After an elbow operation or fracture the joint stiffens unless it is moved for hours each day, long before the patient can do so alone. Rehabilitation wards and home-care services need a passive motion machine on a rolling stand. It bends the elbow and turns the forearm of a seated patient, slowly and between end angles that the therapist sets. It must serve either arm, change over in a few minutes, and fit small and large adults. The patient must be able to stop it at once, even if its software fails, and the limb must stay where it is when power goes. Surfaces that touch the patient are wiped with disinfectant or changed.

The maker is a small medical-equipment workshop. It can't pay for moulds or dies, and two fitters build in small batches.

| Item | Target or limit |
|---|---|
| Volume | 100 a year |
| Elbow travel | 5° past straight to 140° of flexion |
| Elbow torque | 13 N·m running, 20 N·m peak |
| Elbow end angles | set in steps of 5° or finer |
| Forearm rotation | at least 80° each way, 4 N·m limit |
| Speed, both motions | adjustable, 30 to at least 200°/min |
| Elbow to palm | 240 to 340 mm |
| Height of forearm above floor | 780 to 940 mm |
| Tilt to suit posture | at least 25° in any direction |
| Limb load | 90 N under forearm, 70 N under upper arm |
| Duty | 6 hours a day |
| Base on floor | within a 750 mm circle, with brakes |
| Mass | 20 kg at most |
| Power | 100 to 240 V mains, through a medical 24 V, 60 W supply |
| Safety standard | IEC 60601-1 |
| Parts and labour | about €3,000 |

---

**Which way the elbow should swing**

The first choice is the plane of motion. If the forearm rises and falls, the drive lifts the limb. At the longest setting the 90 N load sits 230 mm from the elbow, so it asks 21 N·m. That exceeds the 20 N·m peak before a stiff joint has moved at all.

I therefore stand the elbow axis upright and swing the forearm in a level plane. With the axis upright, gravity loads the structure instead of the motor, and a power cut can't drop the arm. The price is bending in everything below the elbow.

**Five legs against tipping**

Five legs lose less than four. With the castors trailing inward, the wheels touch the floor 214 mm from the middle. The tipping line is then 173 mm out with five legs and 151 mm with four. The castor stems stand on a 500 mm circle, and the wheels sweep about 665 mm.

The legs are 32 mm slotted aluminium profile. They butt against a steel hub and are tied below by an 8 mm laser-cut steel star. Stock profile needs only sawing, drilling and tapping, which suits the cost aim. Three of the five castors have brakes.

**Height and tilt by hand**

A gas spring would balance the head, but the load on it changes by 160 N when an arm is laid in. I use a fork of two flat profiles on a double-profile post, clamped by one lever through a key in the post's slot. It travels 215 mm. The therapist must hold the head while that lever is loose. A sprung catch between fork and post must stop the head's fall if a hand slips.

For tilt, a 40 mm chromed ball sits between two cones at 12° to its axis. A lever pushes a bronze piston up and wedges the ball. I estimate 68 N·m of hold with 60 N on the lever. Both limb loads and the weight of the drives, at full length, flexion and tilt, ask about 54 N·m. The margin is modest and depends on dry friction, so it must be tested. A slip drops the arm. To hold twice the load, the ball must grow to 40 × 108 / 68 = 64 mm.

The 12 mm stem above the ball sees that same moment: 54 N·m over 170 mm³ is 318 MPa. Its direction shifts at every stroke, about 600 times in a six-hour day. The shaft is therefore stainless 420, with the stem induction hardened, ground and blended by a 3 mm radius.

**One gear set, used twice**

A 22 mm planetary gear motor gives 1.8 N·m, a seventh of what the elbow needs. A larger planetary drive would also want a brake. A worm pair solves both. With module 1.5, 24 teeth and about 0.42 efficiency, 1.8 × 24 × 0.42 gives 18 N·m against 13 running. For the 20 N·m peak, the motor's short-time 2.5 N·m gives 25.

The worm's lead angle is 4.8° and the friction angle about 6°, so the worm holds itself, and the gearhead resists too. Speed is 4,000 / 243 / 24 = 0.69 rev/min, or 247°/min.

At 13 N·m a wheel tooth bears 13 / 0.018 = 720 N. That calls for a hardened 42CrMo4 worm on a bought aluminium bronze wheel. The forearm needs only 4 N·m, but it gets the same set with a lower current limit. One batch of carriers, worms and motor plates then serves both drives, which helps the cost more than a smaller second drive would. The larger drive that a tilted elbow needs will end that sharing.

Two 6902 bearings, 22 mm apart, carry the elbow's overhang. Limb and end drive together give about 27 N·m, or 1.2 kN on each. The tooth force adds up to 0.7 kN at peak torque, against a static rating near 2.2 kN. At the 34 N·m asked below, 1.2 + 0.7 × 34 / 20 = 2.4 kN exceeds it, so the bearings must grow with the drive. The cases are milled aluminium halves, dowelled so that the bearing seats line up.

**Left and right arms**

A drive that covers both arms directly needs 280° of travel. At 1.5 mm per 5°, its limit sliders would run 84 mm, longer than the 68 mm motor cover. Instead, the link to the upper arm lifts off and goes back 135° round in a second set of flutes. The same 145° then serves the other arm. A mirrored upper cuff takes the first one's place on the same two screws. The elbow's scale is marked for the right arm only, and needs a second row of marks for the left.

**Fitting the forearm**

A 14 mm hard-chromed rod slides in an 18 mm stainless tube, locked by a wing screw. A key stops it from turning, and the closed ends of its keyway limit the travel. At the rod's mount the limb load gives 90 N × 0.22 m = 20 N·m, or 75 MPa, about a quarter of C45's yield.

The rotation drive stands upright at the far end, with its axis 83 mm above the rod. A 12 mm bar from its shaft is cranked down 36 mm, so that the forearm lies about on the axis it turns round.

The cuffs are PA12, sintered from powder because their curved walls would otherwise need moulds, then sealed with polyurethane paint for wiping. The upper cuff's foam liner is changed for each patient. Two washable straps hold the forearm in its cradle.

**Setting limits and stopping**

The therapist sets the end angles with sliders on each drive, which show the range even with the power off. The elbow's sliders catch in a steel scale every 5°. The forearm's are read by eye against 30° ticks. Steel lugs stop each joint 3° beyond its range if control fails. But with the patient's limit at 60°, the lugs alone would let a failed controller bend the elbow 143 − 60 = 83° too far. A limit circuit, not in the model yet, must therefore stop it. Its comparators set each angle sensor's voltage against those of its two sliders, and open the motor relay 2° past either limit, without software. They are trimmed on each machine. A stroke that turns back within 0.1 s overruns by 247 / 60 × 0.1 = 0.4°, and the slider boards' 0.2 mm of play adds up to 0.9°. Whether the sensors' errors fit into the 0.7° left must be worked out.

The relay then stays open until the button is pressed anew with the joint between its sliders, and each run starts toward the middle of the range. As the worm holds the joint, the therapist first moves the slider out past it. If the slider is at its end already, the straps are opened and a fitter drives the joint back from a bench supply. A faulty angle sensor would mislead the comparators, so the controller must check it against the motor's Hall pulses and stop if they disagree. A broken slider wire would mislead both, so a resistor on each slider's signal must then pull it to the tightest setting. The fault narrows the range and can't widen it.

The handset's button opens the motor relay directly, without software. A dial beside it sets the speed.

**Leads, assembly and service**

Three coiled leads run from the control box to the two drives and the handset. Their plugs have 5, 8 and 12 poles, so none fits the wrong socket. Strain relief bushings hold the other ends.

The fitters build each gear set on the bench and close the case round it. The elbow drive, ball head and fork then slide on to the post as one unit. The link and upper cuff follow, then the stay's rod with the rotation drive. For service, the ball housing's base and piston come off, its cap slides up the stem, the pin through the ball is driven out, and a punch through the hole in the ball's foot pushes the stem out.

**Check against the brief**

- **Volume:** no piece made here needs its own mould or die. The fitters' hours for 100 a year are still to be worked out.
- **Elbow travel:** met, −5° to 140°. The straps then clear the upper arm support by only about 2 mm. A thicker forearm than drawn may use that up, so the cuff's far wall must be cut back further.
- **Elbow torque:** met upright by calculation at 13 and 20 N·m. The current limit is set against a gauge on each machine. With the axis tilted by 32°, limb and end drive at full length can take 27 × sin 32° = 14 N·m, which leaves only 6 N·m of the peak for a stiff joint. So tilted it misses the 13 N·m. The drive must grow to 13 + 14 = 27 N·m running and 20 + 14 = 34 N·m peak. Downhill the weight adds to the push, up to 20 + 14 = 34 N·m on the joint now and 34 + 14 = 48 then, so the torque limit must follow tilt, elbow angle and load, and keep the joint to 20 even after one fault.
- **Elbow end angles:** met, 5° steps.
- **Forearm rotation:** 90° each way, met. The drive gives 4 N·m, but on a slim arm firm straps may pass only about 1.5 N·m. The cradle needs a hand strap too, to be tested. If the current limit fails, the set can give 25 N·m, so a second limit must keep the forearm to 4.
- **Speed:** top speed met at 247°/min. Smooth running at 30°/min is to be tested.
- **Elbow to palm:** met, 210 to 380 mm.
- **Forearm height:** met, 753 to 968 mm with the head upright. The smaller castors may lower it by 968 − 940 = 28 mm at most.
- **Tilt:** met, 32°.
- **Limb loads:** calculated for the rod and the elbow's bearings. The stem's fatigue at the ball's edge must be worked out. The ball's grip and the other pieces are to be tested.
- **Duty:** to be tested, above all the stem and worm pair.
- **Base:** met, about 665 mm, with three brakes.
- **Mass:** estimated at 17 kg as modelled. It must be worked out again with the changes below, as the larger ball, its housing and the larger drive may use up the 3 kg left.
- **Power:** met, with a bought medical adapter. Both motors at their limits draw about 0.44 A at 24 V. The larger drive may raise the elbow's share from 0.35 to 0.35 × 34 / 20 = 0.60 A. With the rotation's 0.09 A that stays within the 1 A fuse, but exceeds the 0.55 A planned behind the relay, which must be raised.
- **Changeover:** to be timed. It needs hexagon keys, and a screwdriver for the strap's nut.
- **Wiping:** the cuffs are painted, and the liner and straps come off. The handset's bare PA12 must be sealed too, and the paint tested with disinfectant.
- **Stop and hold:** the button cuts both motors through the relay, as the limit circuit must, and the worms hold the joints. To be tested.
- **IEC 60601-1:** not met until the changes listed below are made, then to be tested. The link's tail closes on the stay block near full flexion with up to 20 / 0.038 = 526 N upright and 34 / 0.038 = 895 N tilted, and no guard covers it. A guard must keep fingers out. About 80 N on the palm rest at full length may tip the stand, less with the head tilted. Longer legs on smaller castors must widen the base within 750 mm, worked out for both limb loads at full tilt on the standard's 5° slope.
- **Cost:** not costed, which must be done before release. Stock profile and mould-free shells serve it, but the larger elbow drive, no longer shared, will add to it.

**Falling head, tipping stand**

The model that follows still lacks the catch, larger ball, larger elbow drive with its new torque limit, guard, wider base, limit circuit, second rotation limit, hand strap, left-arm marks, deeper cut in the upper cuffs and sealed handset. All eleven hold up its release, and may add 3 kg at most.

design.py (build123d, millimetres) builds the pieces and their assembly, and ends with product, the parts list, where each made piece names the folder of its shop programs. Its other words: bodies: what moves as one, the first standing still; joins: how the copies of a body hold; joints: a tree, each at 0 in the pose drawn; stops: copies that meet at the end of a range; couples: gears, screws, belts and cables; followers: pushed along until they touch; cables: drawn only; order: each copy with the way it comes from, and how far; show: about six seconds of the product at work; beside: lies by the product; carries: the load of its use; yearly: how many are made in a year; spec: the ratings, loads, sizes and flows of such a product; drives: what moves each axis; tools: tool points with their payload. Part 1 of 5:

FILE: design.py
"""Elbow and forearm passive motion machine on a rolling stand."""

import functools
import math
from bisect import bisect
from itertools import accumulate

from build123d import *


# Threads and holes: ISO 261 coarse pitches, ISO 273 medium clearance
PITCH = {2.5: 0.45, 3: 0.5, 4: 0.7, 5: 0.8, 6: 1, 8: 1.25, 10: 1.5}
TAP_DRILL = {2.5: 2.05, 3: 2.5, 4: 3.3, 5: 4.2, 6: 5, 8: 6.8, 10: 8.5}
CLEAR = {2.5: 2.9, 3: 3.4, 4: 4.5, 5: 5.5, 6: 6.6, 8: 9}
COUNTERSINK = 2.24  # ISO 10642 head, times the thread
DRILL_POINT = 140
LEAD_IN = 0.4
GLUE_GAP = 0.3  # on the size of a printed peg or pocket

# Slotted profile, 32 series, slot 8
PROFILE = 32
PROFILE_R = 2.5
SLOT_MOUTH, SLOT_LIP, SLOT_WIDE, SLOT_STRAIGHT, SLOT_DEEP, SLOT_BEVEL = 8.2, 2.2, 16.5, 4.8, 9.5, 0.5
CORE_D = TAP_DRILL[8]
CORNER_HOLE_D, CORNER_HOLE_AT = 4.2, 12
STRIP_BACK, STRIP_WALL, STRIP_DEEP, STRIP_NOSE, STRIP_BARB, STRIP_SPREAD = 1, 0.9, 6, 1, 0.3, 0.1  # legs of the slot strip
NUT_L, NUT_W, NUT_T, NUT_EDGE, NUT_NECK, NUT_RIB = 16, 13.5, 6, 3.6, 7.8, 1.2  # slot nut
NUT_BALL, NUT_BALL_AT = 3.5, 5.6  # its sprung ball bears on the slot's floor, so that it stays where it is put

# Base
STAND_YAW = 28  # of the stand, against the forearm
LEGS = 5
HUB_FLAT, HUB_CORNER_R = 25, 3
LEG_L = 245
CASTOR_AT = 250
CASTOR_D, CASTOR_W, CASTOR_H, CASTOR_TRAIL, CASTOR_HEAD, CASTOR_CUP, CASTOR_T = 90, 28, 120, 36, 46, 11, 2.5
CASTOR_HUB, CASTOR_AXLE, CASTOR_KING, CASTOR_DISC = 32, 8, 12, 66
CASTOR_M, CASTOR_STEM, CASTOR_THREAD = 10, 25, 27
CASTOR_SWIVEL = (275, 235, 252, 238, 260)  # where each wheel trails
BRAKED = (0, 2, 3)
LEG_TOP = CASTOR_H + PROFILE
STAR_T, STAR_ARM, STAR_R, STAR_DISC, STAR_ROOT_R = 8, 20, 185, 54, 6  # the arms end short of the swivelling brake pedals
STAR_SCREWS, STAR_SUNK = (50, 170), 0.5
SPINE_W, SPINE_T, SPINE_SIDE, SPINE_L = 15, 6, 2.9, 200  # steel bar in each leg's lower slot

# Post and fork
POST_L = 328
POST_TOP = LEG_TOP + POST_L
POST_CORES = ((0, -PROFILE / 2), (0, PROFILE / 2))
POST_THREAD, POST_VOID = 24, (22, 7)
CAP_T, PEG_L = 3.5, 9
BAR_T, BAR_L, BAR_Z = 16, 388, 234
BAR_LEVER, BAR_HANGER, BAR_SCREW, BAR_SINK = 62, 216, 375, (11, 4)  # from the bar's lower end
FORK_PLAY = 0.3
KEY_L, KEY_HEAD, KEY_RIB, KEY_OUT = 70, 3.8, 7.9, 4  # clamp key in the front slot
PLUNGER_M, PLUNGER_L, PLUNGER_BALL, PLUNGER_OUT, PLUNGER_AT = 4, 9, 2.5, 0.4, 15  # pressed in by half its stroke, it keeps the key from dropping
BLOCK_H, BLOCK_TONGUE, BLOCK_LEVER_ROOM, BLOCK_THREAD = 25, 2, (24, 17), 16.5
BAR_DOWEL, BAR_DOWEL_AT, BAR_DOWEL_DEEP = (4, 12), (-12, 12), 6.7  # beside each bar's screw, against the arm's sideways moment
HEAD_Z = 626  # top of the head block
HEAD_SCREWS = [(x, y) for x in (-10, 10) for y in (-21, 21)]
LIFT = (LEG_TOP - BAR_Z, POST_TOP - NUT_L - BAR_Z - BAR_LEVER - KEY_L / 2)

# Ball head
HEAD_D, BASE_H, CAP_H, CAP_CONE = 75, 16, 26, 3
BASE_SPIGOT, BASE_REGISTER, BASE_WELL, WELL_CONE, BASE_THREAD = (16, 8), (50, 2), (36, 3), 4, 11.5
BALL_D, BALL_Z, BALL_MOUTH, BALL_FLARE = 40, 657, 31, 0.6
BALL_SOCKET, BALL_FOOT, BALL_TILT, BALL_PIN_L, KNOCK_OUT = 26, 18.5, 32, 36, 8
# The ball is wedged between two dry cones (friction 0.15). With a greased stud, 60 N on the lever press the piston with 6 kN, and the ball holds 68 N m against tilting.
# Both cuffs' loads together ask 54 N m at full flexion, length and tilt.
SEAT_CONE, SEAT_H = 12, 8
CAP_BORE, CAP_SCREW_R, CAP_SINK, CAP_THREAD = 45, 30, (9.5, 5.5), 11.5
PISTON_D, PISTON_Z, PISTON_H, PISTON_FOOT, PISTON_SUMP = CAP_BORE - 0.1, 630, 25.5, (35, 11), (14, 19)
THRUST_PAD, PAD_SEAT, STUD_TIP_R = (16, 2), 16.25, 8
STEM_D = 12
STEM_BLEND = 3  # from the stem into the shaft's lower seat
BALL_TOP = math.sqrt(BALL_D**2 - STEM_D**2) / 2

# Clamping levers: length, thread, stud, hub, collar, seat, hub height, tip height
HEIGHT_LEVER = (63, 6, 25, 18.5, 13, 6, 26, 39)
BALL_LEVER = (78, 8, 16, 22, 16, 8, 31, 47)
CUFF_LEVER = (45, 5, 10, 14, 10, 4, 20, 30)
WASHER, LARGE_WASHER = (6.4, 12, 1.6), (6.4, 18, 1.6)  # ISO 7089 and ISO 7093 M6

# Gear set of both drives. X runs along the worm toward the motor, Y toward the worm, Z along the output shaft
MODULE, TEETH, PRESSURE_ANGLE, BACKLASH = 1.5, 24, 20, 0.1
WHEEL_B, WHEEL_D = 10, 40
WORM_PITCH_D, WORM_HALF = 18, 8
WORM_D, WORM_ROOT, WORM_LEAD = WORM_PITCH_D + 2 * MODULE, WORM_PITCH_D - 2.5 * MODULE, math.pi * MODULE  # a lead angle under 5 degrees
CENTRES = (MODULE * TEETH + WORM_PITCH_D) / 2
SHAFT_D, WHEEL_BORE, COLLAR_D, COLLAR_FLAT = 15, 17, 20, 8.6
SENSOR_FLATS = (0, 90)  # from the stop's lug, on the elbow's and the rotation's shaft: each wiper stays on its track from stop to stop
MAIN_BEARING, THRUST_BEARING, THRUST_BALL = (15, 28, 7), (10, 22, 6), 3.2  # 6902, 7900A
JOURNAL, THRUST_JOURNAL, WHEEL_SEAT = SHAFT_D + 0.01, THRUST_BEARING[0] + 0.01, WHEEL_BORE + 0.03  # m5, m5 and r6
KEY_W, KEY_LONG, KEY_SUNK, KEY_OVER, KEY_Z, KEY_ANGLES = 5, 12, 3, 2.3, -1, (0, 180)  # DIN 6885 on shafts of 12 to 17
KEYWAY_R = 2.1
STOP_D, STOP_PLAY, STOP_T, LUG_W, LUG_R, OVERRUN = 27, 0.25, 2, 8, 20, 3
SHIM_D, SHIM_T, WORM_SHIM = 21, 0.5, (16, 22)
BEARING_Z = WHEEL_B / 2 + STOP_T + SHIM_T
WHEEL_SEAT_Z = SHIM_T + 0.2 - BEARING_Z
SENSOR_D, SENSOR_T, SENSOR_Z, SENSOR_TAB, SENSOR_PLAY = 32, 2.3, 5.1, (8, 26), 0.02
WIPER_D, WIPER_OUT, WIPER_T, WIPER_GRIP = 22, 21.96, 1, 0.1
WORM_NECK_D, WORM_SHOULDERS, WORM_END = 13.5, (-13, 16.5), 28.5
DRIVE_PIN, DRIVE_PIN_X, DRIVE_SLOT, WORM_BORE, WORM_BORE_DEEP = (2.5, 10), 25.5, (2.6, 5), 6.1, 10.5
CARRIER, CARRIER_X, CARRIER_WINDOW, CARRIER_BACK = 25, (-20.2, 23), (-13, 15), 30
CARRIER_R, WINDOW_R, CARRIER_LIP_D = 2.5, 6.2, 19
PLATE_T, PLATE_WEB, PLATE_ROOM, PLATE_SINK = 8, 2.5, 18, 5
PLATE_SCREWS = [(a, b) for a in (-9.75, 9.75) for b in (-9.75, 9.75)]
PLATE_THREAD = 5
MOTOR_X = CARRIER_X[1] + PLATE_T
MOTOR_D, MOTOR_GEAR, MOTOR_CAN, MOTOR_HALL, MOTOR_BOSS, MOTOR_PCD = 22, 37, 32, 5, (12, 2), 17  # a gearhead of four stages
MOTOR_SHAFT, MOTOR_OUT, MOTOR_THREAD = 6, 12, 4
MOTOR_SCREWS = [(MOTOR_PCD / 2 * math.cos(math.radians(a)), MOTOR_PCD / 2 * math.sin(math.radians(a))) for a in (45, 135, 225, 315)]
MOTOR_RATIO, MOTOR_RPM = 243, 4000

# Case halves of both drives
HALF_T = 16
GEAR_ROOM, LAND_DEEP, POCKET_PLAY, POCKET_R = 20.4, 5.3, 0.04, 2.2
NECK_TROUGH, WORM_TROUGH, WORM_TROUGH_DEEP, TONGUE_Y, WIRE_WAY = ((-17, 12.5), (19, 37)), ((-9.5, 18.5), (9.5, 37)), 10.3, 23, 8.2
DOWEL_D, DOWEL_L, DOWEL_DEEP, CASE_THREAD, CASE_SINK = 3, 10, 5.7, 9, (6, 3.5)
DOWEL_FIT = 0.02  # tight in one piece, sliding in the other
DOWEL_HOLE = {side: DOWEL_D + side * DOWEL_FIT for side in (-1, 1)}
SEAT_RELIEF = 0.3
PARTING_EDGE = 0.3

# Elbow drive
ELBOW_Z = 728
ELBOW_RANGE, ELBOW_POSE = (-5, 140), -5
ELBOW_CASE, ELBOW_CORNER, ELBOW_EDGE = ((-22, -34), (36, 49)), 4, {1: 3, -1: 1.5}
ELBOW_SCREWS = {1: [(-13, 43), (20, 43)], -1: [(-13, -27), (20, -27)]}  # heads in the upper and the lower half
ELBOW_DOWELS = [(3, -27), (3, 44)]
LINK_Z, LINK_T, LINK_W, LINK_BACK, LINK_BEVEL, LINK_EDGE = 745, 12, 28, 38, 6, 0.5
LINK_BORE, LINK_SOCKET, SHAFT_THREAD = 15.04, 8.5, 10
LINK_PIN, LINK_PINS, FLUTE_W = (3, 8), (0, 90, 180), 3.04  # round keys, half in the link and half in the shaft's flutes
CHANGE_OVER = sum(ELBOW_RANGE)  # for a left arm the link is set so far round, in a second set of flutes, and the left cuff is screwed to the bracket
FLUTES = sorted(angle + side for angle in LINK_PINS for side in (0, CHANGE_OVER))
SHAFT_TOP = LINK_Z - ELBOW_Z + LINK_SOCKET
STEM_Z = -HALF_T - 1.5
STEM_END = BALL_Z + BALL_TOP - BALL_SOCKET - ELBOW_Z
STAY_Z = 752
BAND_L, BAND_Y, BAND_H, BAND_BOSS, BAND_TOP, BAND_R, BAND_ROOT_R = 29, (-17, 49), 30, 12, 35.5, 5, 6.5
BAND_X = ELBOW_CASE[1][0]
BAND_BOLTS, BAND_SINK, BAND_THREAD = [(y, z) for y in (-9.5, 43.5) for z in (-8, 8)], (7.5, 5), 7.5
BAND_MOTOR_D, BAND_WIRE, BAND_WIRE_D = 23, (0, 3.5), 7
PIN_D, PIN_WALL, PIN_TAPER, PIN_SLOT = 4, 0.8, 0.75, 0.48  # ISO 8752
COTTER_L, COTTER_DEEP, COTTER_BITE, COTTER_X = 24, 25.5, 1.2, 14
COVER_X, COVER_L, COVER_Y, COVER_H, COVER_R, COVER_WALL, COVER_END = BAND_X + BAND_L, 68, (-14, 49), 28, 8, 2, 3
COVER_FAR_R = 3
COVER_SCREWS, COVER_THREAD = [(-5, -1), (42.5, -1)], 8
END_T, END_EDGE, END_LUG, END_SCREW, END_LEAD = 4, 2.5, (6, 8, 7), (4, -2), (20, -3)
END_LIP, BOARD_LEDGE = (16, 1.6, 4), 1.5
ELBOW_SLIDERS, ELBOW_SLIDER_X = (CENTRES - 14.5, CENTRES + 14.5), COVER_X + (COVER_END + COVER_L) / 2
BOARD_PLAY = 0.2  # of both range boards along their sliders, which are read against scales on the housings
ELBOW_BOARD, BOARD_NOTCH = (COVER_L - COVER_END - BOARD_PLAY, 58.5), (38.5, 21.6)  # the notch takes the motor
ELBOW_HEADERS = [(16, -13), (19, -21), (4, -21)]  # lead, motor, angle sensor
LIMIT_STEP, LIMIT_PITCH, LIMIT_NOTCH = 5, 1.5, 1.2  # degrees and millimetres from notch to notch
LIMIT_SET = (140, -5)  # flexion and extension, in degrees
LIMIT_SCALE, LIMIT_PLINTH, SCALE_PEGS, SCALE_PEG_D = (58, 10, 2), 1.7, (-26, 26), 3
LIMIT_TICKS = ((30, 7), (10, 4))  # every so many degrees, a tick so long
LIMIT_KNOB, KNOB_BACK, KNOB_LIFT, KNOB_SLOT, KNOB_TONGUE = (10, 12.3, 6.2), 3, 0.3, 2.4, (2.1, 2)
DETENT, DETENT_BALL, DETENT_GAP, DETENT_STROKE = (3, 7), 2, 0.2, 0.7

# Stay
TUBE_D, TUBE_END = 18, 245
TUBE_WALL, TUBE_REAMED, TUBE_RELIEF = 2.5, 100, 14.25  # reamed for the rod at its mouth, and drilled clear behind
KNOB_X, BOSS_D, BOSS_L, BOSS_SPIGOT = 232, 10, 9, (7, 1.7)
ROD_D, ROD_RUN_D, ROD_L = 14, 13.92, 252
STAY_KEY, STAY_KEY_X, KEY_FLANGE, KEY_SCREWS, KEY_BOSS_L = (20, 5, 6), 222, (39, 7, 2.5), (-16, 16), 2  # screwed on to two bosses on the tube's far side
WAY_PLAY, WAY_DEEP, ROD_FLAT = 0.05, 2.5, (8, 0.6)
STAY_RANGE = (290, 460)  # elbow axis to the rotation drive
WING_STUD, WING_SPAN, WING_H, WING_HUB = 15, 38, 15, 11

# Rotation drive
TURN_FACE, TURN_Z, TURN_RANGE = 403, 835, 90
TURN_CASE, TURN_CORNER, TURN_EDGE = ((-22, -22), (144, 42)), 6, 3
TURN_ROOM, TURN_BOSS = ((35, -19.5), 141), (121, 28)
TURN_SCREWS, TURN_DOWELS = [(-16.4, -16.4), (29, -13), (136, 34)], [(21, -15), (127, 34)]
TURN_SLIDERS, TURN_LAMP, TURN_SLOT, TURN_SLOT_W, TURN_LEAD_Y = (59, 99), 132, (40, 136), 3.4, 8
TURN_BOARD, TURN_BOARD_X, BOARD_GROOVE = (98, 26.6), 87, (2, 1)
TURN_HEADERS = [(33, 7.5), (12, 7.5), (-34, 7.5)]
TICK_W, TICK_DEEP, TICKS, TICK_SPAN = 1.5, 0.3, 4, (5.5, 11.5)
MOUNT_X, MOUNT_W, MOUNT_T, MOUNT_CORNER, MOUNT_EDGE = (40, 142), 30, 11, 7, 4
MOUNT_SCREWS, MOUNT_THREAD = [(55, 2), (112, 2)], 7.5
ROD_X = TURN_Z - STAY_Z
MOUNT_BOSS, MOUNT_PILOT, ROD_SEAT, ROD_PIN_X = (20, 12), 20.05, 13.97, 6  # the boss reaches into the case, and makes the rod's socket 1.6 diameters long
MOUNT_PIN_L, CRADLE_PIN_L = 18, 16
OUTPUT_END, OUTPUT_SOCKET, OUTPUT_PIN = -61, 25, -48
OUTPUT_SEAM_Z, OUTPUT_SEAM = -30, (0.8, 0.3)
STAY_SLIDE = tuple(v - TURN_FACE for v in STAY_RANGE)

# Range sliders and leads
BOARD_T, HEADER_H = 1.6, 4
POT_ENDS, POT_W, POT_H, POT_LEVER, POT_GAP = 15, 9, 6.5, (4, 1.2, 7.5), 0.2  # a body is so much longer than its travel
POT_TRAVEL, LONG_TRAVEL = 20, 45  # of the rotation's and the elbow's sliders
SLIDER, SLIDER_LIFT, SLIDER_NOSE = (10, 10, 5.6), 3.3, 3
SLIDER_SET = (4, 2)
LEAD_D = 3.8  # coiled cord with cores of 0.08 mm2 (AWG 28)
GROMMET_HOLE, GROMMET_PANEL, GROMMET_HEAD, GROMMET_L, GROMMET_ROOM = (8, 7.3), 1.6, (11, 9.7, 4.8), 12, 12  # strain relief bushing: its hole across the round and the flats
COIL_R, WIRE_D, SENSOR_WIRE_D = 4.5, 2.4, 1.6

# Upper arm support, in the frame of the bar
ARM_BAR_D, ARM_BAR_Z, ARM_BAR_END, ARM_BAR_RISE, ARM_BAR_R, ARM_BAR_FOOT = 15, 787, -221, 50, 35, -25
ARM_BAR_SOCKET, BRAZE_GAP, ARM_BAR_THREAD = 7.5, 0.1, 10
CUFF_KEY_L, CUFF_WAY_END = 12, -155  # DIN 6885, on the bar's underside
BAR_END_D, BAR_END_T = 18, 5
BRACKET_X, BRACKET_L, BRACKET_W, BRACKET_POST, BRACKET_ARM, BRACKET_Z = -171, 81, 28, 14, 9.5, (-13, 29)
BRACKET_BORE, BRACKET_BEVEL = 15.1, 8
BRACKET_SCREWS = (32, 66)
RING_D, RING_L, RING_SCREW = 25, 12, -120  # DIN 705 A 15
CUFF_R, CUFF_WALL, CUFF_Z, CUFF_X, CUFF_L, CUFF_FLAT, CUFF_FLARE = 57, 3, 875, -123, 148, 90, 5
CUFF_RIM, CUFF_TAPER, CUFF_KNEE, CUFF_CORNER, BEAD_W, BEAD_OUT = 11, 14, -43, 22, 5, 1.5
CUFF_FLOOR = 9  # the wall grows from the rim to the floor, with the moment that it bears
FLEXION_ROOM, FAR_FRONT, FAR_CORNER = 52, (-24, -25), 10  # the far wall stands clear of the forearm's cradle and its straps at full flexion, at any length and roll
LEFT_CUFF_AT = (950, 540)  # the cuff that is not in use lies by the supply
CUFF_SLOTS, CUFF_SLOT_W = [(13, 60, 2.3), (2, 50, -44)], 3.2  # middle, length and height
STRAP_W, STRAP_T, STRAP_LEAN, STRAP_R, STRAP_FOLD, STRAP_FRONT, STRAP_LEG = 38, 1.5, 35, 42, 1.5, 41, 6
STRAP_OUT, STRAP_IN = CUFF_R + 2.3, CUFF_R - CUFF_WALL - 0.9
STRAP_SKEW, PIVOT_Y, PIVOT_Z, PIVOT_BOSS, PIVOT_HOLE = 10, 60.5, 2, 16, 5.3  # the strap's far end swivels on a sleeve nut
SLEEVE_NUT, HOOK_PLAY = (5, 4.5, 15, 1.5), 1  # barrel and head
LINER_T, LINER_TAB = 5, (-102, -33, -9)
LINER_STEPS = [(-72, -45, 43), (-5, -45, 10), (20, -45, -20), (80, None, None)]  # angle from the floor, and the ends along the arm from there on

# Forearm cradle, about the rotation axis
CRANK_D, CRANK_DROP, CRANK_R, CRANK_ANGLE, CRANK_BEND_X, CRANK_END = 12, 36, 24, 45, 347, 160
CRADLE_SCREWS = (173, 223)
CRADLE_FLOOR, CRADLE_BEAD, CRADLE_SECTIONS, SADDLE = -26.5, 2.6, 60, (26, 16)
# x, half width, height of the rim, height of the palm rest, wall
CRADLE_ROWS = [(90, 31, 12, 0, 5), (93, 41, 26, 0, 5), (100, 44, 36, 0, 3), (114, 45, 40, 0, 3), (205, 45, 40, 0, 3), (228, 45, 38, 0, 3), (247, 43, 31, 0, 3),
               (258, 37, 19, 1, 3), (267, 34, 11, 4, 3), (282, 38, 8, 17, 3.5), (302, 44, 7, 39, 4), (323, 46, 7, 50, 4), (340, 43, 7, 48, 4), (352, 34, 7, 40, 4.5)]
CRADLE_SLOTS, CRADLE_SLOT_Z = [(140, 44), (198, 48)], 5
FOREARM_R, FOREARM_Z = 38, 4  # the arch of a forearm strap, as set, and its axis
EYE_Y, EYE_Z, EYE_R = 44, 10.3, 4.2  # the strap folds round the rim above each slot
FOREARM_STRAP_L, HOOK_L = 265, 30  # cut lengths of the strap and of the hook tape at each end

# Control box: X across, Y up, Z away from the post
BOX_Z, BOX_W, BOX_H, BOX_T, BOX_R, BOX_WALL, BOX_PAD = 349, 86, 133, 61, 4, 2.5, 1
CHASSIS_Z, CHASSIS_HEAD, CHASSIS_BLEND = (28, 38), (36, 52), 8
BOX_MOUNTS, BOX_FOOT = [(-PROFILE / 2, 35), (PROFILE / 2, -25)], 4
BOX_SCREWS, BOX_BOSS_D = [(x, y) for x in (-36, 36) for y in (-58, 22)], 8
LID_SINK, PILOT_DEEP = (6.4, 3), 8.6
CONTROL_BOARD, CONTROL_Y, CONTROL_Z = (62, 96), 8, 11
CONTROL_HOLES = [(x, y) for x in (-27, 27) for y in (-44, 44)]
HEADERS, SUPPLY_HEADER = [(-20, 36), (0, 36), (20, 36)], (0, -42)  # handset, rotation, elbow
SOCKETS, SOCKET_Z, SOCKET_HOLE = (-25, 0, 25), 46, 16.2
PANEL_W, PANEL_TOP, PANEL_T = 75, 56.8, 1
INLET, INLET_HOLE = (0, 16), 12.2
SOCKET_M, SOCKET_FLANGE, SOCKET_FACE, SOCKET_TAIL, SOCKET_DEEP, SOCKET_CORE, PLUG_M = 16, 20, 4, 15, 9, 8.4, 12  # IEC 61076-2-101
SOCKET_NUT, INLET_NUT = (16, 19, 2.8), (12, 14, 4.3)  # thread, flats, thickness
LIP, LIP_PLAY = (1.4, 2.5), 0.25
PILOT = {2.2: 1.8, 2.9: 2.4}  # for screws in plastic
SUPPLY, SUPPLY_AT = (115, 50, 32), (900, 390)

# Handset: X across, Y up, Z toward the user
HANDSET_Z, HANDSET_L, HANDSET_W, HANDSET_CORNER, HANDSET_T, HANDSET_SPLIT, HANDSET_BEVEL, HANDSET_WALL = 430, 134, (38, 45), (12, 8), 26, 11, 5, 2.4
BROW_Y, BROW_H = (13, 41, 62), 2.5  # the face rises to a ridge between button and dial
GRIP, GRIP_PROUD, GRIP_SUNK = [(9.5, -55), (25, -55), (25, 12), (9.5, -14)], 0.6, 0.8
BUTTON_Y, BUTTON_D, WINDOW, WINDOW_DEEP, DIAL_Y, DIAL_D = 28, 11, (24, 22), 4.5, 51, 13
DIAL_PROUD, DIAL_FLUTES = 9, 12
HANDSET_BOARD, HANDSET_BOARD_Y, HANDSET_BOARD_Z = (25, 56), 31, 7
HANDSET_HOLES = [(x, y) for x in (-9, 9) for y in (-24, 6)]
HANDSET_HEADER, DIAL_TURN = (0, 8), 150
HANDSET_SCREWS = [(0, -52), (0, -10), (-16.5, 46), (16.5, 46)]
HANGER_D, HANGER_L, KEYHOLE = 6, 3, (8.4, 10)
KEYHOLE_DEEP, KEYHOLE_WALL = 5.6, 1  # a closed pocket keeps the hanger's head and liquids from the board

MIN_Z = (Align.CENTER, Align.CENTER, Align.MIN)
MAX_Z = (Align.CENTER, Align.CENTER, Align.MAX)


def sin(degrees):
    return math.sin(math.radians(degrees))


def cos(degrees):
    return math.cos(math.radians(degrees))


def tan(degrees):
    return math.tan(math.radians(degrees))


def polygon(points, radius=0):
    """A face through the points, with all corners rounded."""
    with BuildSketch() as flat:
        area = sum(a[0] * b[1] - a[1] * b[0] for a, b in zip(points, [*points[1:], points[0]]))
        Polygon(*(points if area > 0 else points[::-1]), align=None)
        if radius:
            fillet(flat.vertices(), radius)
    return flat.sketch


def between(low, high, radius=0):
    """A rectangle between two corners."""
    return polygon([low, (high[0], low[1]), high, (low[0], high[1])], radius)


def slot(x0, x1, wide):
    """A slot with round ends along X."""
    with BuildSketch() as flat:
        with Locations(((x0 + x1) / 2, 0)):
            SlotOverall(abs(x1 - x0), wide)
    return flat.sketch


def turned(points):
    """A solid of revolution about Z through (radius, z) points."""
    with BuildPart() as solid:
        revolve(Plane.XZ * polygon(points), Axis.Z)
    return solid.part


def drilled(d, depth):
    """A blind hole down from z = 0, with the drill's point."""
    return turned([(0, 0), (d / 2, 0), (d / 2, -depth), (0, -depth - d / 2 / tan(DRILL_POINT / 2))])


def drill_depth(d, depth):
    return depth + 2 * PITCH[d]


def tapped(d, depth):
    """A blind thread down from z = 0, with the rest of its core hole."""
    core, floor = TAP_DRILL[d] / 2, drill_depth(d, depth)
    return turned([(0, 0), (d / 2, 0), (d / 2, -depth), (core, -depth), (core, -floor), (0, -floor - core / tan(DRILL_POINT / 2))])


def seat(d, depth):
    """A flat-bottomed bore down from z = 0, with a lead-in."""
    return turned([(0, 0), (d / 2 + LEAD_IN, 0), (d / 2, -LEAD_IN), (d / 2, -depth), (0, -depth)])


def facing(origin, normal, across=None):
    """A place on a face whose outward normal is given."""
    return Location(Plane(origin, x_dir=across, z_dir=normal))


# ---------------------------------------------------------------- stand

def slot_section():
    """Slot 8, its mouth on y = 0."""
    floor = SLOT_WIDE / 2 - (SLOT_DEEP - SLOT_STRAIGHT)
    half = [(SLOT_MOUTH / 2 + SLOT_BEVEL, 0), (SLOT_MOUTH / 2, -SLOT_BEVEL), (SLOT_MOUTH / 2, -SLOT_LIP), (SLOT_WIDE / 2, -SLOT_LIP), (SLOT_WIDE / 2, -SLOT_STRAIGHT), (floor, -SLOT_DEEP)]
    return polygon(half + [(-x, y) for x, y in reversed(half)])


def leg_section():
    with BuildSketch() as section:
        RectangleRounded(PROFILE, PROFILE, PROFILE_R)
        with PolarLocations(PROFILE / 2, 4):
            add(slot_section(), rotation=-90, mode=Mode.SUBTRACT)
        Circle(CORE_D / 2, mode=Mode.SUBTRACT)
        with GridLocations(2 * CORNER_HOLE_AT, 2 * CORNER_HOLE_AT, 2, 2):
            Circle(CORNER_HOLE_D / 2, mode=Mode.SUBTRACT)
    return section.sketch


def post_section():
    with BuildSketch() as section:
        RectangleRounded(PROFILE, 2 * PROFILE, PROFILE_R)
        with Locations(*[Location((s * PROFILE / 2, y), -90 * s) for s in (-1, 1) for _, y in POST_CORES], Location((0, PROFILE), 0), Location((0, -PROFILE), 180)):
            add(slot_section(), mode=Mode.SUBTRACT)
        with Locations(*POST_CORES):
            Circle(CORE_D / 2, mode=Mode.SUBTRACT)
        SlotOverall(*POST_VOID, mode=Mode.SUBTRACT)
        with GridLocations(2 * CORNER_HOLE_AT, 2 * CORNER_HOLE_AT + PROFILE, 2, 2):
            Circle(CORNER_HOLE_D / 2, mode=Mode.SUBTRACT)
    return section.sketch


def bar_section():
    """Half a profile: the slot faces the post at y = 0, the plain face looks to -y."""
    with BuildSketch() as section:
        add(between((-PROFILE / 2, -BAR_T), (PROFILE / 2, 0), PROFILE_R))
        add(slot_section(), mode=Mode.SUBTRACT)
        with Locations((-CORNER_HOLE_AT, -CORNER_HOLE_AT), (CORNER_HOLE_AT, -CORNER_HOLE_AT)):
            Circle(CORNER_HOLE_D / 2, mode=Mode.SUBTRACT)
    return section.sketch


def strip_section():
    """Its back lies clear in the slot's mouth. Its legs splay behind the lips and spring against their inner edges, which draws it home."""
    neck, side = SLOT_MOUTH / 2 - STRIP_SPREAD, SLOT_MOUTH / 2 + STRIP_SPREAD
    flank = [(neck, -STRIP_BACK), (side, -SLOT_LIP), (side + STRIP_BARB, STRIP_NOSE - STRIP_DEEP)]
    half = [(SLOT_MOUTH / 2 + SLOT_BEVEL, 0), (neck, -SLOT_BEVEL - STRIP_SPREAD), *flank, (neck, -STRIP_DEEP), (side + STRIP_BARB - STRIP_WALL, -STRIP_DEEP),
            *((x - STRIP_WALL, y) for x, y in reversed(flank))]
    return polygon(half + [(-x, y) for x, y in reversed(half)])


def make_leg():
    with BuildPart() as leg:
        extrude(leg_section(), LEG_L)
        with Locations(facing((0, -PROFILE / 2, CASTOR_AT - HUB_FLAT), (0, -1, 0))):  # the castor's stem is screwed across the core
            Hole(CASTOR_M / 2, CASTOR_THREAD)
    return leg.part


def make_leg_strip():
    with BuildPart() as strip:
        extrude(strip_section(), LEG_L)
    return strip.part


def spine_section():
    half = [(SPINE_W / 2, 0), (SPINE_W / 2, SPINE_SIDE), (SPINE_W / 2 - SPINE_T + SPINE_SIDE, SPINE_T)]
    return polygon(half + [(-x, y) for x, y in reversed(half)])


SPINE_HOLES = [(0, 0, r - HUB_FLAT) for r in STAR_SCREWS]


def make_leg_spine():
    """Lies on the lips of the leg's lower slot, and takes the star plate's screws"""
    with BuildPart() as spine:
        extrude(spine_section(), SPINE_L)
        with Locations(*[facing(at, (0, -1, 0)) for at in SPINE_HOLES]):
            Hole(6 / 2)
    return spine.part


def make_post_strip():
    with BuildPart() as strip:
        extrude(strip_section(), POST_L)
    return strip.part


def hub_outline():
    with BuildSketch() as outline:
        RegularPolygon(HUB_FLAT, LEGS, major_radius=False, rotation=180 / LEGS)
        fillet(outline.vertices(), HUB_CORNER_R)
    return outline.sketch


def make_hub():
    with BuildPart() as hub:
        extrude(hub_outline(), PROFILE)
        with Locations(*POST_CORES):
            Hole(CLEAR[8] / 2)
    return hub.part


def star_outline():
    with BuildSketch() as outline:
        Circle(STAR_DISC / 2)
        with PolarLocations(STAR_R / 2, LEGS):
            SlotOverall(STAR_R, STAR_ARM)
        fillet([v for v in outline.vertices() if abs(math.hypot(v.X, v.Y) - STAR_DISC / 2) < 0.01 and abs(v.Y) > 1], STAR_ROOT_R)
    return outline.sketch


STAR_HOLES = [(r * cos(360 * k / LEGS), r * sin(360 * k / LEGS)) for k in range(LEGS) for r in STAR_SCREWS]
STAR_SINKS = ((6, STAR_HOLES, COUNTERSINK * 6 + 2 * STAR_SUNK), (8, POST_CORES, COUNTERSINK * 8))


def make_star_plate():
    """Ties the legs to the hub from below"""
    with BuildPart() as plate:
        extrude(star_outline(), STAR_T)
        for d, holes, sink in STAR_SINKS:
            with Locations(*[facing((x, y, 0), (0, 0, -1)) for x, y in holes]):
                CounterSinkHole(CLEAR[d] / 2, sink / 2, counter_sink_angle=90)
    return plate.part


def make_post():
    with BuildPart() as post:
        extrude(post_section(), POST_L)
        with Locations(*POST_CORES):
            Cylinder(8 / 2, POST_THREAD, align=MIN_Z, mode=Mode.SUBTRACT)
    return post.part


def end_cap(outline, pegs, hole_d):
    with BuildPart() as cap:
        extrude(outline, CAP_T)
        fillet(cap.edges().group_by(Axis.Z)[-1], 1.5)
        with Locations(*pegs):
            Cylinder((hole_d - GLUE_GAP) / 2, PEG_L, align=MAX_Z)
        chamfer(cap.edges().group_by(Axis.Z)[0], 0.6)
    return cap.part


def make_post_cap():
    return end_cap(between((-PROFILE / 2, FORK_PLAY - PROFILE), (PROFILE / 2, PROFILE - FORK_PLAY), PROFILE_R), POST_CORES, CORE_D)


def make_bar_cap():
    with BuildPart() as cap:
        add(end_cap(between((-PROFILE / 2, -BAR_T), (PROFILE / 2, -2 * FORK_PLAY), PROFILE_R), [(s * CORNER_HOLE_AT, -CORNER_HOLE_AT) for s in (-1, 1)], CORNER_HOLE_D))
        Box(KEY_RIB + 4 * FORK_PLAY, 2 * BLOCK_TONGUE + 4 * FORK_PLAY, CAP_T, align=MIN_Z, mode=Mode.SUBTRACT)
    return cap.part


def make_rear_bar():
    with BuildPart() as bar:
        extrude(bar_section(), BAR_L)
        with Locations(facing((0, -BAR_T, BAR_SCREW), (0, -1, 0))):
            CounterBoreHole(CLEAR[6] / 2, BAR_SINK[0] / 2, BAR_SINK[1])
        with Locations(*[facing((x, 0, BAR_SCREW), (0, 1, 0)) for x in BAR_DOWEL_AT]):
            add(drilled(BAR_DOWEL[0] + DOWEL_FIT, BAR_DOWEL_DEEP), mode=Mode.SUBTRACT)
    return bar.part


def make_front_bar():
    with BuildPart() as bar:
        add(make_rear_bar())
        with Locations(facing((0, -BAR_T, BAR_LEVER), (0, -1, 0))):
            Hole(CLEAR[6] / 2)
        with Locations(facing((0, -BAR_T, BAR_HANGER), (0, -1, 0))):
            Hole(4 / 2)
    return bar.part


def make_clamp_key():
    """Runs in the post's front slot and guides the front bar; the lever draws it against the lips. z = 0 is the post's face"""
    with BuildPart() as key:
        with Locations((0, 0, -SLOT_LIP)):
            Box(KEY_L, NUT_W, KEY_HEAD, align=MAX_Z)
            Box(KEY_L, KEY_RIB, SLOT_LIP + KEY_OUT, align=MIN_Z)
        Hole(6 / 2)
        with Locations((PLUNGER_AT, 0)):
            Hole(PLUNGER_M / 2)
    return key.part


def block_outline():
    front, back, side, tongue = -PROFILE, PROFILE + FORK_PLAY, PROFILE / 2, KEY_RIB / 2
    half = [(tongue, front - BLOCK_TONGUE), (tongue, front), (side, front), (side, back), (tongue, back), (tongue, back + BLOCK_TONGUE)]
    return polygon(half + [(-x, y) for x, y in reversed(half)])


BLOCK_SCREW_Z = BAR_Z + BAR_SCREW - HEAD_Z
BLOCK_ENDS = {-1: -PROFILE - BLOCK_TONGUE, 1: PROFILE + FORK_PLAY + BLOCK_TONGUE}


def make_head_block():
    """Joins the two bars under the ball head; its tongues lie in their slots."""
    with BuildPart() as block:
        extrude(block_outline(), -BLOCK_H)
        add(seat(BASE_SPIGOT[0], BLOCK_H), mode=Mode.SUBTRACT)
        with Locations((0, 0, -BLOCK_H)):
            Cylinder(BLOCK_LEVER_ROOM[0] / 2, BLOCK_LEVER_ROOM[1], align=MIN_Z, mode=Mode.SUBTRACT)
        with Locations(*HEAD_SCREWS):
            Hole(CLEAR[5] / 2)
        with Locations(*[facing((0, y, BLOCK_SCREW_Z), (0, s, 0)) for s, y in BLOCK_ENDS.items()]):
            add(tapped(6, BLOCK_THREAD), mode=Mode.SUBTRACT)
        with Locations(*[facing((x, y - s * BLOCK_TONGUE, BLOCK_SCREW_Z), (0, s, 0)) for s, y in BLOCK_ENDS.items() for x in BAR_DOWEL_AT]):
            add(drilled(BAR_DOWEL[0] - DOWEL_FIT, BAR_DOWEL_DEEP), mode=Mode.SUBTRACT)
    return block.part


CAP_SCREWS = [(CAP_SCREW_R * cos(angle), CAP_SCREW_R * sin(angle)) for angle in (45, 135, 225, 315)]
BASE_TOP = BASE_H + BASE_REGISTER[1]


def base_well():
    """From the top down: room for the piston's cone and foot."""
    r = BASE_WELL[0] / 2
    return [(r + WELL_CONE, BASE_TOP), (r, BASE_TOP - WELL_CONE), (r, BASE_WELL[1])]


def make_ball_base():
    spigot, register = (BASE_SPIGOT[0] - 0.05) / 2, (BASE_REGISTER[0] - 0.1) / 2
    with BuildPart() as base:
        add(turned([(0, -BASE_SPIGOT[1]), (spigot - LEAD_IN, -BASE_SPIGOT[1]), (spigot, LEAD_IN - BASE_SPIGOT[1]), (spigot, 0), (HEAD_D / 2 - 0.5, 0), (HEAD_D / 2, 0.5),
                    (HEAD_D / 2, BASE_H - 0.5), (HEAD_D / 2 - 0.5, BASE_H), (register, BASE_H), (register, BASE_TOP - LEAD_IN), (register - LEAD_IN, BASE_TOP), *base_well(), (0, BASE_WELL[1])]))
        Hole(8 / 2)
        with Locations(*[facing((x, y, 0), (0, 0, -1)) for x, y in HEAD_SCREWS]):
            add(tapped(5, BASE_THREAD), mode=Mode.SUBTRACT)
        with Locations(*[facing((x, y, 0), (0, 0, -1)) for x, y in CAP_SCREWS]):
            CounterBoreHole(CLEAR[5] / 2, CAP_SINK[0] / 2, CAP_SINK[1], BASE_H)
    return base.part


CAP_Z = HEAD_Z + BASE_H
CAP_RECESS = BASE_REGISTER[1] + 0.5


def seat_radius(z):
    """Of a cone that touches the ball, that far from its equator."""
    return BALL_D / 2 / cos(SEAT_CONE) - z * tan(SEAT_CONE)


DOME_R = math.hypot(seat_radius(SEAT_H), SEAT_H)


def dome_height(r):
    return math.sqrt(DOME_R**2 - r**2)


def ball_seat():
    """From the ball's equator up: the cone that grips it, and a dome that stands clear of it."""
    with BuildPart() as hollow:
        with BuildSketch(Plane.XZ):
            with BuildLine():
                cone = Polyline((0, DOME_R), (0, 0), (seat_radius(0), 0), (seat_radius(SEAT_H), SEAT_H))
                ThreePointArc(cone @ 1, (DOME_R / 2, dome_height(DOME_R / 2)), cone @ 0)
            make_face()
        revolve(axis=Axis.Z)
    return hollow.part


def make_ball_cap():
    """Guides the piston and seats the ball; its mouth stops the stem."""
    top, mouth = CAP_H + CAP_CONE, BALL_MOUTH / 2
    with BuildPart() as cap:
        add(turned([(mouth, 0), (HEAD_D / 2 - 0.5, 0), (HEAD_D / 2, 0.5), (HEAD_D / 2, CAP_H), (mouth + BALL_FLARE, top), (mouth, top - BALL_FLARE)]))
        with Locations(facing((0, 0, 0), (0, 0, -1))):
            add(seat(BASE_REGISTER[0], CAP_RECESS), mode=Mode.SUBTRACT)
        with Locations(facing((0, 0, CAP_RECESS), (0, 0, -1))):
            add(seat(CAP_BORE, BALL_Z - CAP_Z - CAP_RECESS), mode=Mode.SUBTRACT)
        with Locations((0, 0, BALL_Z - CAP_Z)):
            add(ball_seat(), mode=Mode.SUBTRACT)
        with Locations(*[facing((x, y, 0), (0, 0, -1)) for x, y in CAP_SCREWS]):
            add(tapped(5, CAP_THREAD), mode=Mode.SUBTRACT)
    return cap.part


def make_ball():
    """Pushed on to the stem and pinned. For service the pin is driven out, and the stem is pushed out through the foot."""
    with BuildPart() as ball:
        Sphere(BALL_D / 2)
        split(bisect_by=Plane.XY.offset(-BALL_FOOT))
        with Locations((0, 0, BALL_TOP - BALL_SOCKET)):
            Cylinder(STEM_D / 2, BALL_D, align=MIN_Z, mode=Mode.SUBTRACT)
        with Locations((0, 0, BALL_TOP)):
            add(seat(STEM_D, 1), mode=Mode.SUBTRACT)
        split(bisect_by=Plane.XY.offset(BALL_TOP - LEAD_IN / 2), keep=Keep.BOTTOM)
        Hole(KNOCK_OUT / 2)
        with Locations(facing((0, 0, 0), (0, 1, 0))):
            Hole(PIN_D / 2)
    return ball.part


def piston_foot():
    """From the bottom up: the foot, and the cone out to the guide."""
    (d, high), r = PISTON_FOOT, PISTON_D / 2
    return [(d / 2 - LEAD_IN, 0), (d / 2, LEAD_IN), (d / 2, high), (r, high + r - d / 2)]


def make_piston():
    """The ball lever's stud pushes it up against the ball"""
    with BuildPart() as piston:
        add(turned([(0, 0), *piston_foot(), (PISTON_D / 2, PISTON_H - LEAD_IN), (PISTON_D / 2 - LEAD_IN, PISTON_H), (0, PISTON_H)]))
        with Locations(facing((0, 0, BALL_Z - PISTON_Z), (0, 0, -1))):
            add(ball_seat(), mode=Mode.SUBTRACT)
        with Locations((0, 0, PISTON_H)):
            Hole(PISTON_SUMP[0] / 2, PISTON_SUMP[1])
        Cylinder(PAD_SEAT / 2, THRUST_PAD[1], align=MIN_Z, mode=Mode.SUBTRACT)
    return piston.part


def make_thrust_pad():
    """Takes the stud's domed tip, which would sink into the bronze"""
    with BuildPart() as pad:
        Cylinder(THRUST_PAD[0] / 2, THRUST_PAD[1], align=MIN_Z)
    return pad.part


# ---------------------------------------------------------------- gear set of both drives

def tooth_gap(z):
    """What the worm's thread sweeps out of the wheel at that height; the gap faces +Y."""
    pitch = MODULE * TEETH / 2

    def thread(y, side):
        """Where a flank of the thread crosses that line, and its slope there."""
        r, rise = math.hypot(z, CENTRES - y), WORM_LEAD / math.tau
        half = WORM_LEAD / 4 + BACKLASH / 2 - (r - WORM_PITCH_D / 2) * tan(PRESSURE_ANGLE)
        return side * half - rise * math.atan2(z, CENTRES - y), side * tan(PRESSURE_ANGLE) * (CENTRES - y) / r - rise * z / r**2

    def flank(y, side):
        x, slope = thread(y, side)
        contact = (pitch - y) / slope
        return Vector(contact, y, z).rotate(Axis.Z, math.degrees((contact - x) / pitch))

    root, tip = (CENTRES - math.sqrt(r**2 - z**2) for r in (WORM_D / 2 + MODULE / 4, WORM_D / 2))
    left, right = ([flank(y, side) for y in (tip, (tip + WHEEL_D / 2) / 2, WHEEL_D / 2)] for side in (-1, 1))
    feet = [Vector(thread(root, side)[0], root, z) for side in (-1, 1)]
    with BuildLine() as gap:
        ThreePointArc(*left)
        Line(left[-1], right[-1])
        ThreePointArc(*reversed(right))
        Polyline(right[0], *reversed(feet), left[0])
    return gap.wire()


def keyed_bore(d, nominal, angles=KEY_ANGLES, play=0):
    with BuildSketch() as bore:
        Circle(d / 2)
        for angle in angles:
            Rectangle(nominal / 2 + KEY_OVER, KEY_W + play, angle, align=(Align.MIN, Align.CENTER))
    return bore.sketch


def make_worm_wheel():
    """Throated, so that it lies on the worm along a line."""
    gap = Solid.make_loft([tooth_gap(k * (WHEEL_B + LEAD_IN) / 4) for k in range(-2, 3)])
    with BuildPart() as wheel:
        Cylinder(WHEEL_D / 2, WHEEL_B)
        Torus(CENTRES, WORM_PITCH_D / 2 - MODULE, mode=Mode.SUBTRACT)
        with PolarLocations(0, TEETH, 180 / TEETH):
            add(gap, mode=Mode.SUBTRACT)
        extrude(keyed_bore(WHEEL_BORE, WHEEL_BORE), WHEEL_B, both=True, mode=Mode.SUBTRACT)
        with Locations(*[facing((0, 0, s * WHEEL_B / 2), (0, 0, s)) for s in (-1, 1)]):
            add(seat(WHEEL_BORE, 1), mode=Mode.SUBTRACT)
    return wheel.part


THRUST_X = (WORM_SHOULDERS[0] - THRUST_BEARING[2], WORM_SHOULDERS[1])  # where each bearing begins
WORM_TAIL = THRUST_X[0]


def worm_outline():
    (tail, nose), neck, tip, journal = WORM_SHOULDERS, WORM_NECK_D / 2, WORM_D / 2, THRUST_JOURNAL / 2
    return [(journal - LEAD_IN, WORM_TAIL), (journal, WORM_TAIL + LEAD_IN), (journal, tail), (neck, tail), (neck, -WORM_HALF), (tip, -WORM_HALF), (tip, WORM_HALF), (neck, WORM_HALF),
            (neck, nose), (journal, nose), (journal, WORM_END - LEAD_IN), (journal - LEAD_IN, WORM_END)]


WORM_FLOOR = WORM_LEAD / 2 - 2.5 * MODULE * tan(PRESSURE_ANGLE)  # width of the groove at its root

def make_worm():
    """One start, right-handed, along Z; at z = 0 its groove faces +X. The motor's cross pin floats in its slot, so no thrust reaches the gearhead."""
    flank = (WORM_D - WORM_ROOT) / 2 + 0.3
    groove = [(WORM_ROOT / 2, -WORM_FLOOR / 2), (WORM_ROOT / 2 + flank, -WORM_FLOOR / 2 - flank * tan(PRESSURE_ANGLE)),
              (WORM_ROOT / 2 + flank, WORM_FLOOR / 2 + flank * tan(PRESSURE_ANGLE)), (WORM_ROOT / 2, WORM_FLOOR / 2)]
    with BuildPart() as turn:
        with BuildLine() as path:
            Helix(WORM_LEAD, WORM_LEAD, WORM_PITCH_D / 2)
        sweep(Plane.XZ * polygon(groove), path.line, is_frenet=True)
    with BuildPart() as worm:
        add(turned([(0, WORM_TAIL), *worm_outline(), (0, WORM_END)]), rotation=(0, 0, 45))
        for k in range(-3, 3):
            with Locations((0, 0, k * WORM_LEAD)):
                add(turn.part, mode=Mode.SUBTRACT)
        with Locations((0, 0, WORM_END)):
            add(drilled(WORM_BORE, WORM_BORE_DEEP), mode=Mode.SUBTRACT)
            add(seat(WORM_BORE, 1), mode=Mode.SUBTRACT)
            Box(WORM_D, *DRIVE_SLOT, align=MAX_Z, mode=Mode.SUBTRACT)
    return worm.part


def stop_outline():
    with BuildSketch() as outline:
        Circle(LUG_R)
        Rectangle(2 * LUG_R, LUG_W, align=(Align.MIN, Align.CENTER), mode=Mode.INTERSECT)
        Circle(STOP_D / 2)
        fillet([v for v in outline.vertices() if v.X > STOP_D / 2 and abs(v.Y) > 1], POCKET_R)
    return outline.sketch


def stop_bore():
    return keyed_bore(WHEEL_BORE + STOP_PLAY, WHEEL_BORE, play=STOP_PLAY)


def make_stop_disc():
    """Its lug runs in an arc slot of the case."""
    with BuildPart() as disc:
        extrude(stop_outline(), STOP_T)
        extrude(stop_bore(), STOP_T, mode=Mode.SUBTRACT)
    return disc.part


def make_wiper():
    with BuildPart() as wiper:
        Cylinder(WIPER_OUT / 2, WIPER_T, align=MIN_Z)
        Hole(SHAFT_D / 2 - WIPER_GRIP)
    return wiper.part


def keyway_outline(angle):
    out = Vector(cos(angle), sin(angle))
    with BuildSketch(Plane(out * (WHEEL_BORE / 2 - KEY_SUNK) + (0, 0, KEY_Z), x_dir=(0, 0, 1), z_dir=out)) as way:
        RectangleRounded(KEY_LONG + 2 * KEYWAY_R, KEY_W, KEYWAY_R)
    return way.sketch


def shaft_outline(low, high):
    """Two bearing seats, the wheel's seat, and the collar that the wheel rests on."""
    r, wheel, collar = JOURNAL / 2, WHEEL_SEAT / 2, COLLAR_D / 2
    return [(r - LEAD_IN, low), (r, low + LEAD_IN), (r, WHEEL_SEAT_Z), (wheel - LEAD_IN, WHEEL_SEAT_Z), (wheel, WHEEL_SEAT_Z + LEAD_IN), (wheel, WHEEL_B / 2), (collar, WHEEL_B / 2),
            (collar, BEARING_Z - LEAD_IN), (collar - LEAD_IN, BEARING_Z), (r, BEARING_Z), (r, high - LEAD_IN), (r - LEAD_IN, high)]


def keyed_shaft(outline, flat):
    """With two keyways for the wheel, and a flat on the collar that clocks and drives the angle sensor."""
    with BuildPart() as shaft:
        add(turned(outline))
        for angle in KEY_ANGLES:
            extrude(keyway_outline(angle), COLLAR_D, mode=Mode.SUBTRACT)
        with PolarLocations(COLLAR_FLAT, 1, flat):
            Box(COLLAR_D, COLLAR_D, 2 * COLLAR_D, align=(Align.MIN, Align.CENTER, Align.CENTER), mode=Mode.SUBTRACT)
    return shaft.part


STEM_R = (STEM_D + 0.01) / 2  # m6
STEM_PIN = BALL_Z - ELBOW_Z
STEM_ROOT = STEM_Z + LEAD_IN - (JOURNAL / 2 - STEM_R)  # where the seat's lead-in runs into the stem


def make_elbow_shaft():
    """Stands in the ball, and carries the link on its fluted end. The arm's weight bends the stem to and fro, so it is blended, hardened and ground."""
    with BuildPart() as shaft:
        add(keyed_shaft([(0, STEM_END), (STEM_R - LEAD_IN, STEM_END), (STEM_R, STEM_END + LEAD_IN), (STEM_R, STEM_ROOT), *shaft_outline(STEM_Z, SHAFT_TOP)[1:], (0, SHAFT_TOP)], SENSOR_FLATS[0]))
        fillet(shaft.edges().filter_by(GeomType.CIRCLE).sort_by_distance((0, 0, STEM_ROOT))[0], STEM_BLEND)
        with Locations(facing((0, 0, STEM_PIN), (0, 1, 0))):
            Hole(PIN_D / 2)
        with BuildSketch(Plane.XY.offset(SHAFT_TOP)):
            for angle in FLUTES:
                add(slot((SHAFT_D - FLUTE_W) / 2, SHAFT_D, FLUTE_W), rotation=angle)
        extrude(amount=-LINK_SOCKET, mode=Mode.SUBTRACT)
        with Locations((0, 0, SHAFT_TOP)):
            add(tapped(5, SHAFT_THREAD), mode=Mode.SUBTRACT)
    return shaft.part


OUTPUT_TOP = BEARING_Z + MAIN_BEARING[2] - 0.2
OUTPUT_BORE = CRANK_D + 0.03


def make_rotation_shaft():
    with BuildPart() as shaft:
        add(keyed_shaft([(0, OUTPUT_END), *shaft_outline(OUTPUT_END, OUTPUT_TOP), (0, OUTPUT_TOP)], SENSOR_FLATS[1]))
        with BuildSketch(Plane.XY.offset(OUTPUT_SEAM_Z)):
            Circle(COLLAR_D / 2)
            Circle(SHAFT_D / 2 - OUTPUT_SEAM[1], mode=Mode.SUBTRACT)
        extrude(amount=OUTPUT_SEAM[0], mode=Mode.SUBTRACT)
        with Locations(facing((0, 0, OUTPUT_END), (0, 0, -1))):
            add(drilled(OUTPUT_BORE, OUTPUT_SOCKET + 1), mode=Mode.SUBTRACT)
            add(seat(OUTPUT_BORE, 1), mode=Mode.SUBTRACT)
        with Locations(facing((0, 0, OUTPUT_PIN), (0, 1, 0))):
            Hole(PIN_D / 2)
    return shaft.part


CARRIER_Y = (CENTRES - CARRIER / 2, CENTRES + CARRIER / 2)


def carrier_outline():
    (left, right), (arm, block), (near, far) = CARRIER_X, CARRIER_WINDOW, CARRIER_Y
    with BuildSketch() as outline:
        add(polygon([(left, near), (arm, near), (arm, CARRIER_BACK), (block, CARRIER_BACK), (block, near), (right, near), (right, far), (left, far)]))
        fillet([v for v in outline.vertices() if v.X < right - 1 and abs(v.Y - CARRIER_BACK) > 0.1], CARRIER_R)
        fillet([v for v in outline.vertices() if abs(v.Y - CARRIER_BACK) < 0.1], WINDOW_R)
    return outline.sketch


def make_worm_carrier():
    """One bore holds both worm bearings, face to face between its lip and the motor plate. It lies in a pocket of each case half."""
    with BuildPart() as carrier:
        extrude(carrier_outline(), CARRIER / 2, both=True)
        with Locations(facing((CARRIER_X[1], CENTRES, 0), (1, 0, 0), (0, 1, 0))):
            add(seat(THRUST_BEARING[1], CARRIER_X[1] - WORM_TAIL), mode=Mode.SUBTRACT)
            Hole(CARRIER_LIP_D / 2)
            with Locations(*PLATE_SCREWS):
                add(tapped(2.5, PLATE_THREAD), mode=Mode.SUBTRACT)
    return carrier.part


PLATE_PILOT = MOTOR_BOSS[0] + 0.1


def plate_room():
    with BuildSketch(Plane.XY.offset(PLATE_WEB)) as room:
        Circle(PLATE_ROOM / 2)
        with Locations(*MOTOR_SCREWS):
            Circle(PLATE_SINK / 2)
    return room.sketch


def make_motor_plate():
    """Carries the motor on z = 0 and preloads the worm's bearings through a shim."""
    with BuildPart() as plate:
        Box(CARRIER, CARRIER, PLATE_T, align=MIN_Z)
        extrude(plate_room(), PLATE_T, mode=Mode.SUBTRACT)
        Hole(PLATE_PILOT / 2)
        with Locations(*MOTOR_SCREWS, *PLATE_SCREWS):
            Hole(CLEAR[2.5] / 2)
    return plate.part


# ---------------------------------------------------------------- case halves

POCKET_DEEP = CARRIER / 2 + 0.03
SEAT_DEEP = BEARING_Z + MAIN_BEARING[2]
LUG_SWEEP = {"elbow": (-ELBOW_RANGE[1] - OVERRUN, -ELBOW_RANGE[0] + OVERRUN), "turn": (-90 - TURN_RANGE - OVERRUN, -90 + TURN_RANGE + OVERRUN)}


def carrier_pocket(end):
    (left, _), (arm, block), (near, far), play = CARRIER_X, CARRIER_WINDOW, CARRIER_Y, POCKET_PLAY
    return polygon([(left - play, near - play), (arm + play, near - play), (arm + play, TONGUE_Y), (block - play, TONGUE_Y), (block - play, near - play),
                    (end, near - play), (end, far + play), (left - play, far + play)], POCKET_R)


def stop_slot(drive):
    first, last = LUG_SWEEP[drive]
    near, far = STOP_D / 4, 2 * GEAR_ROOM

    def flank(angle, side, r):
        return r * cos(angle) - side * LUG_W / 2 * sin(angle), r * sin(angle) + side * LUG_W / 2 * cos(angle)

    with BuildSketch() as arc:
        add(polygon([flank(first, -1, near), flank(first, -1, far), (-2 * far, -far), (far, -far), flank(last, 1, far), flank(last, 1, near)]))
        Circle(GEAR_ROOM, mode=Mode.INTERSECT)
        fillet([v for v in arc.vertices() if math.hypot(v.X, v.Y) > GEAR_ROOM - 0.01 and abs(v.Y) > 0.01], POCKET_R)
    return arc.sketch


def disc(d):
    with BuildSketch() as flat:
        Circle(d / 2)
    return flat.sketch


def gear_pockets(drive, side, end):
    """Name, outline and depth of what a half gives to the gear set; the sensor lies on side 1, the stop disc on side -1."""
    pockets = [("carrier pocket", carrier_pocket(end), POCKET_DEEP), ("worm trough", between(*WORM_TROUGH, 3.5), WORM_TROUGH_DEEP), ("neck trough", between(*NECK_TROUGH, 3.5), BEARING_Z),
               ("wheel room", disc(2 * GEAR_ROOM), BEARING_Z if side > 0 else LAND_DEEP)]
    if side > 0:
        return pockets + [("wire way", between((MAIN_BEARING[1] / 2 - 2, -WIRE_WAY / 2), (end, WIRE_WAY / 2), 3.5), BEARING_Z)]
    return pockets + [("stop slot", stop_slot(drive), BEARING_Z)]


def case_half(outline, edge, side, pockets, dowels, heads, threads, shaft_leaves):
    """The half on that side of z = 0."""
    parting = facing((0, 0, 0), (0, 0, -side))
    with BuildPart() as half:
        extrude(outline, side * HALF_T)
        fillet(half.edges().group_by(Axis.Z)[-1 if side > 0 else 0], edge)
        chamfer(half.edges().group_by(Axis.Z)[0 if side > 0 else -1], PARTING_EDGE)
        for _, pocket, depth in pockets:
            extrude(pocket, depth, dir=(0, 0, side), mode=Mode.SUBTRACT)
        with Locations(parting):
            Hole(MAIN_BEARING[1] / 2, SEAT_DEEP)
            Hole(WIPER_D / 2, HALF_T if shaft_leaves else SEAT_DEEP + SEAT_RELIEF)
        with Locations(facing((0, 0, side * (BEARING_Z if side > 0 else LAND_DEEP)), (0, 0, -side))):
            add(seat(MAIN_BEARING[1], 1), mode=Mode.SUBTRACT)
        for x, y in dowels:
            with Locations(facing((x, y, 0), (0, 0, -side))):
                add(drilled(DOWEL_HOLE[side], DOWEL_DEEP), mode=Mode.SUBTRACT)
        for x, y in threads:
            with Locations(facing((x, y, 0), (0, 0, -side))):
                add(tapped(3, CASE_THREAD), mode=Mode.SUBTRACT)
        for x, y in heads:
            with Locations(facing((x, y, side * HALF_T), (0, 0, side))):
                CounterBoreHole(CLEAR[3] / 2, CASE_SINK[0] / 2, CASE_SINK[1])
    return half.part


def elbow_pockets(side):
    return gear_pockets("elbow", side, BAND_X + 5)
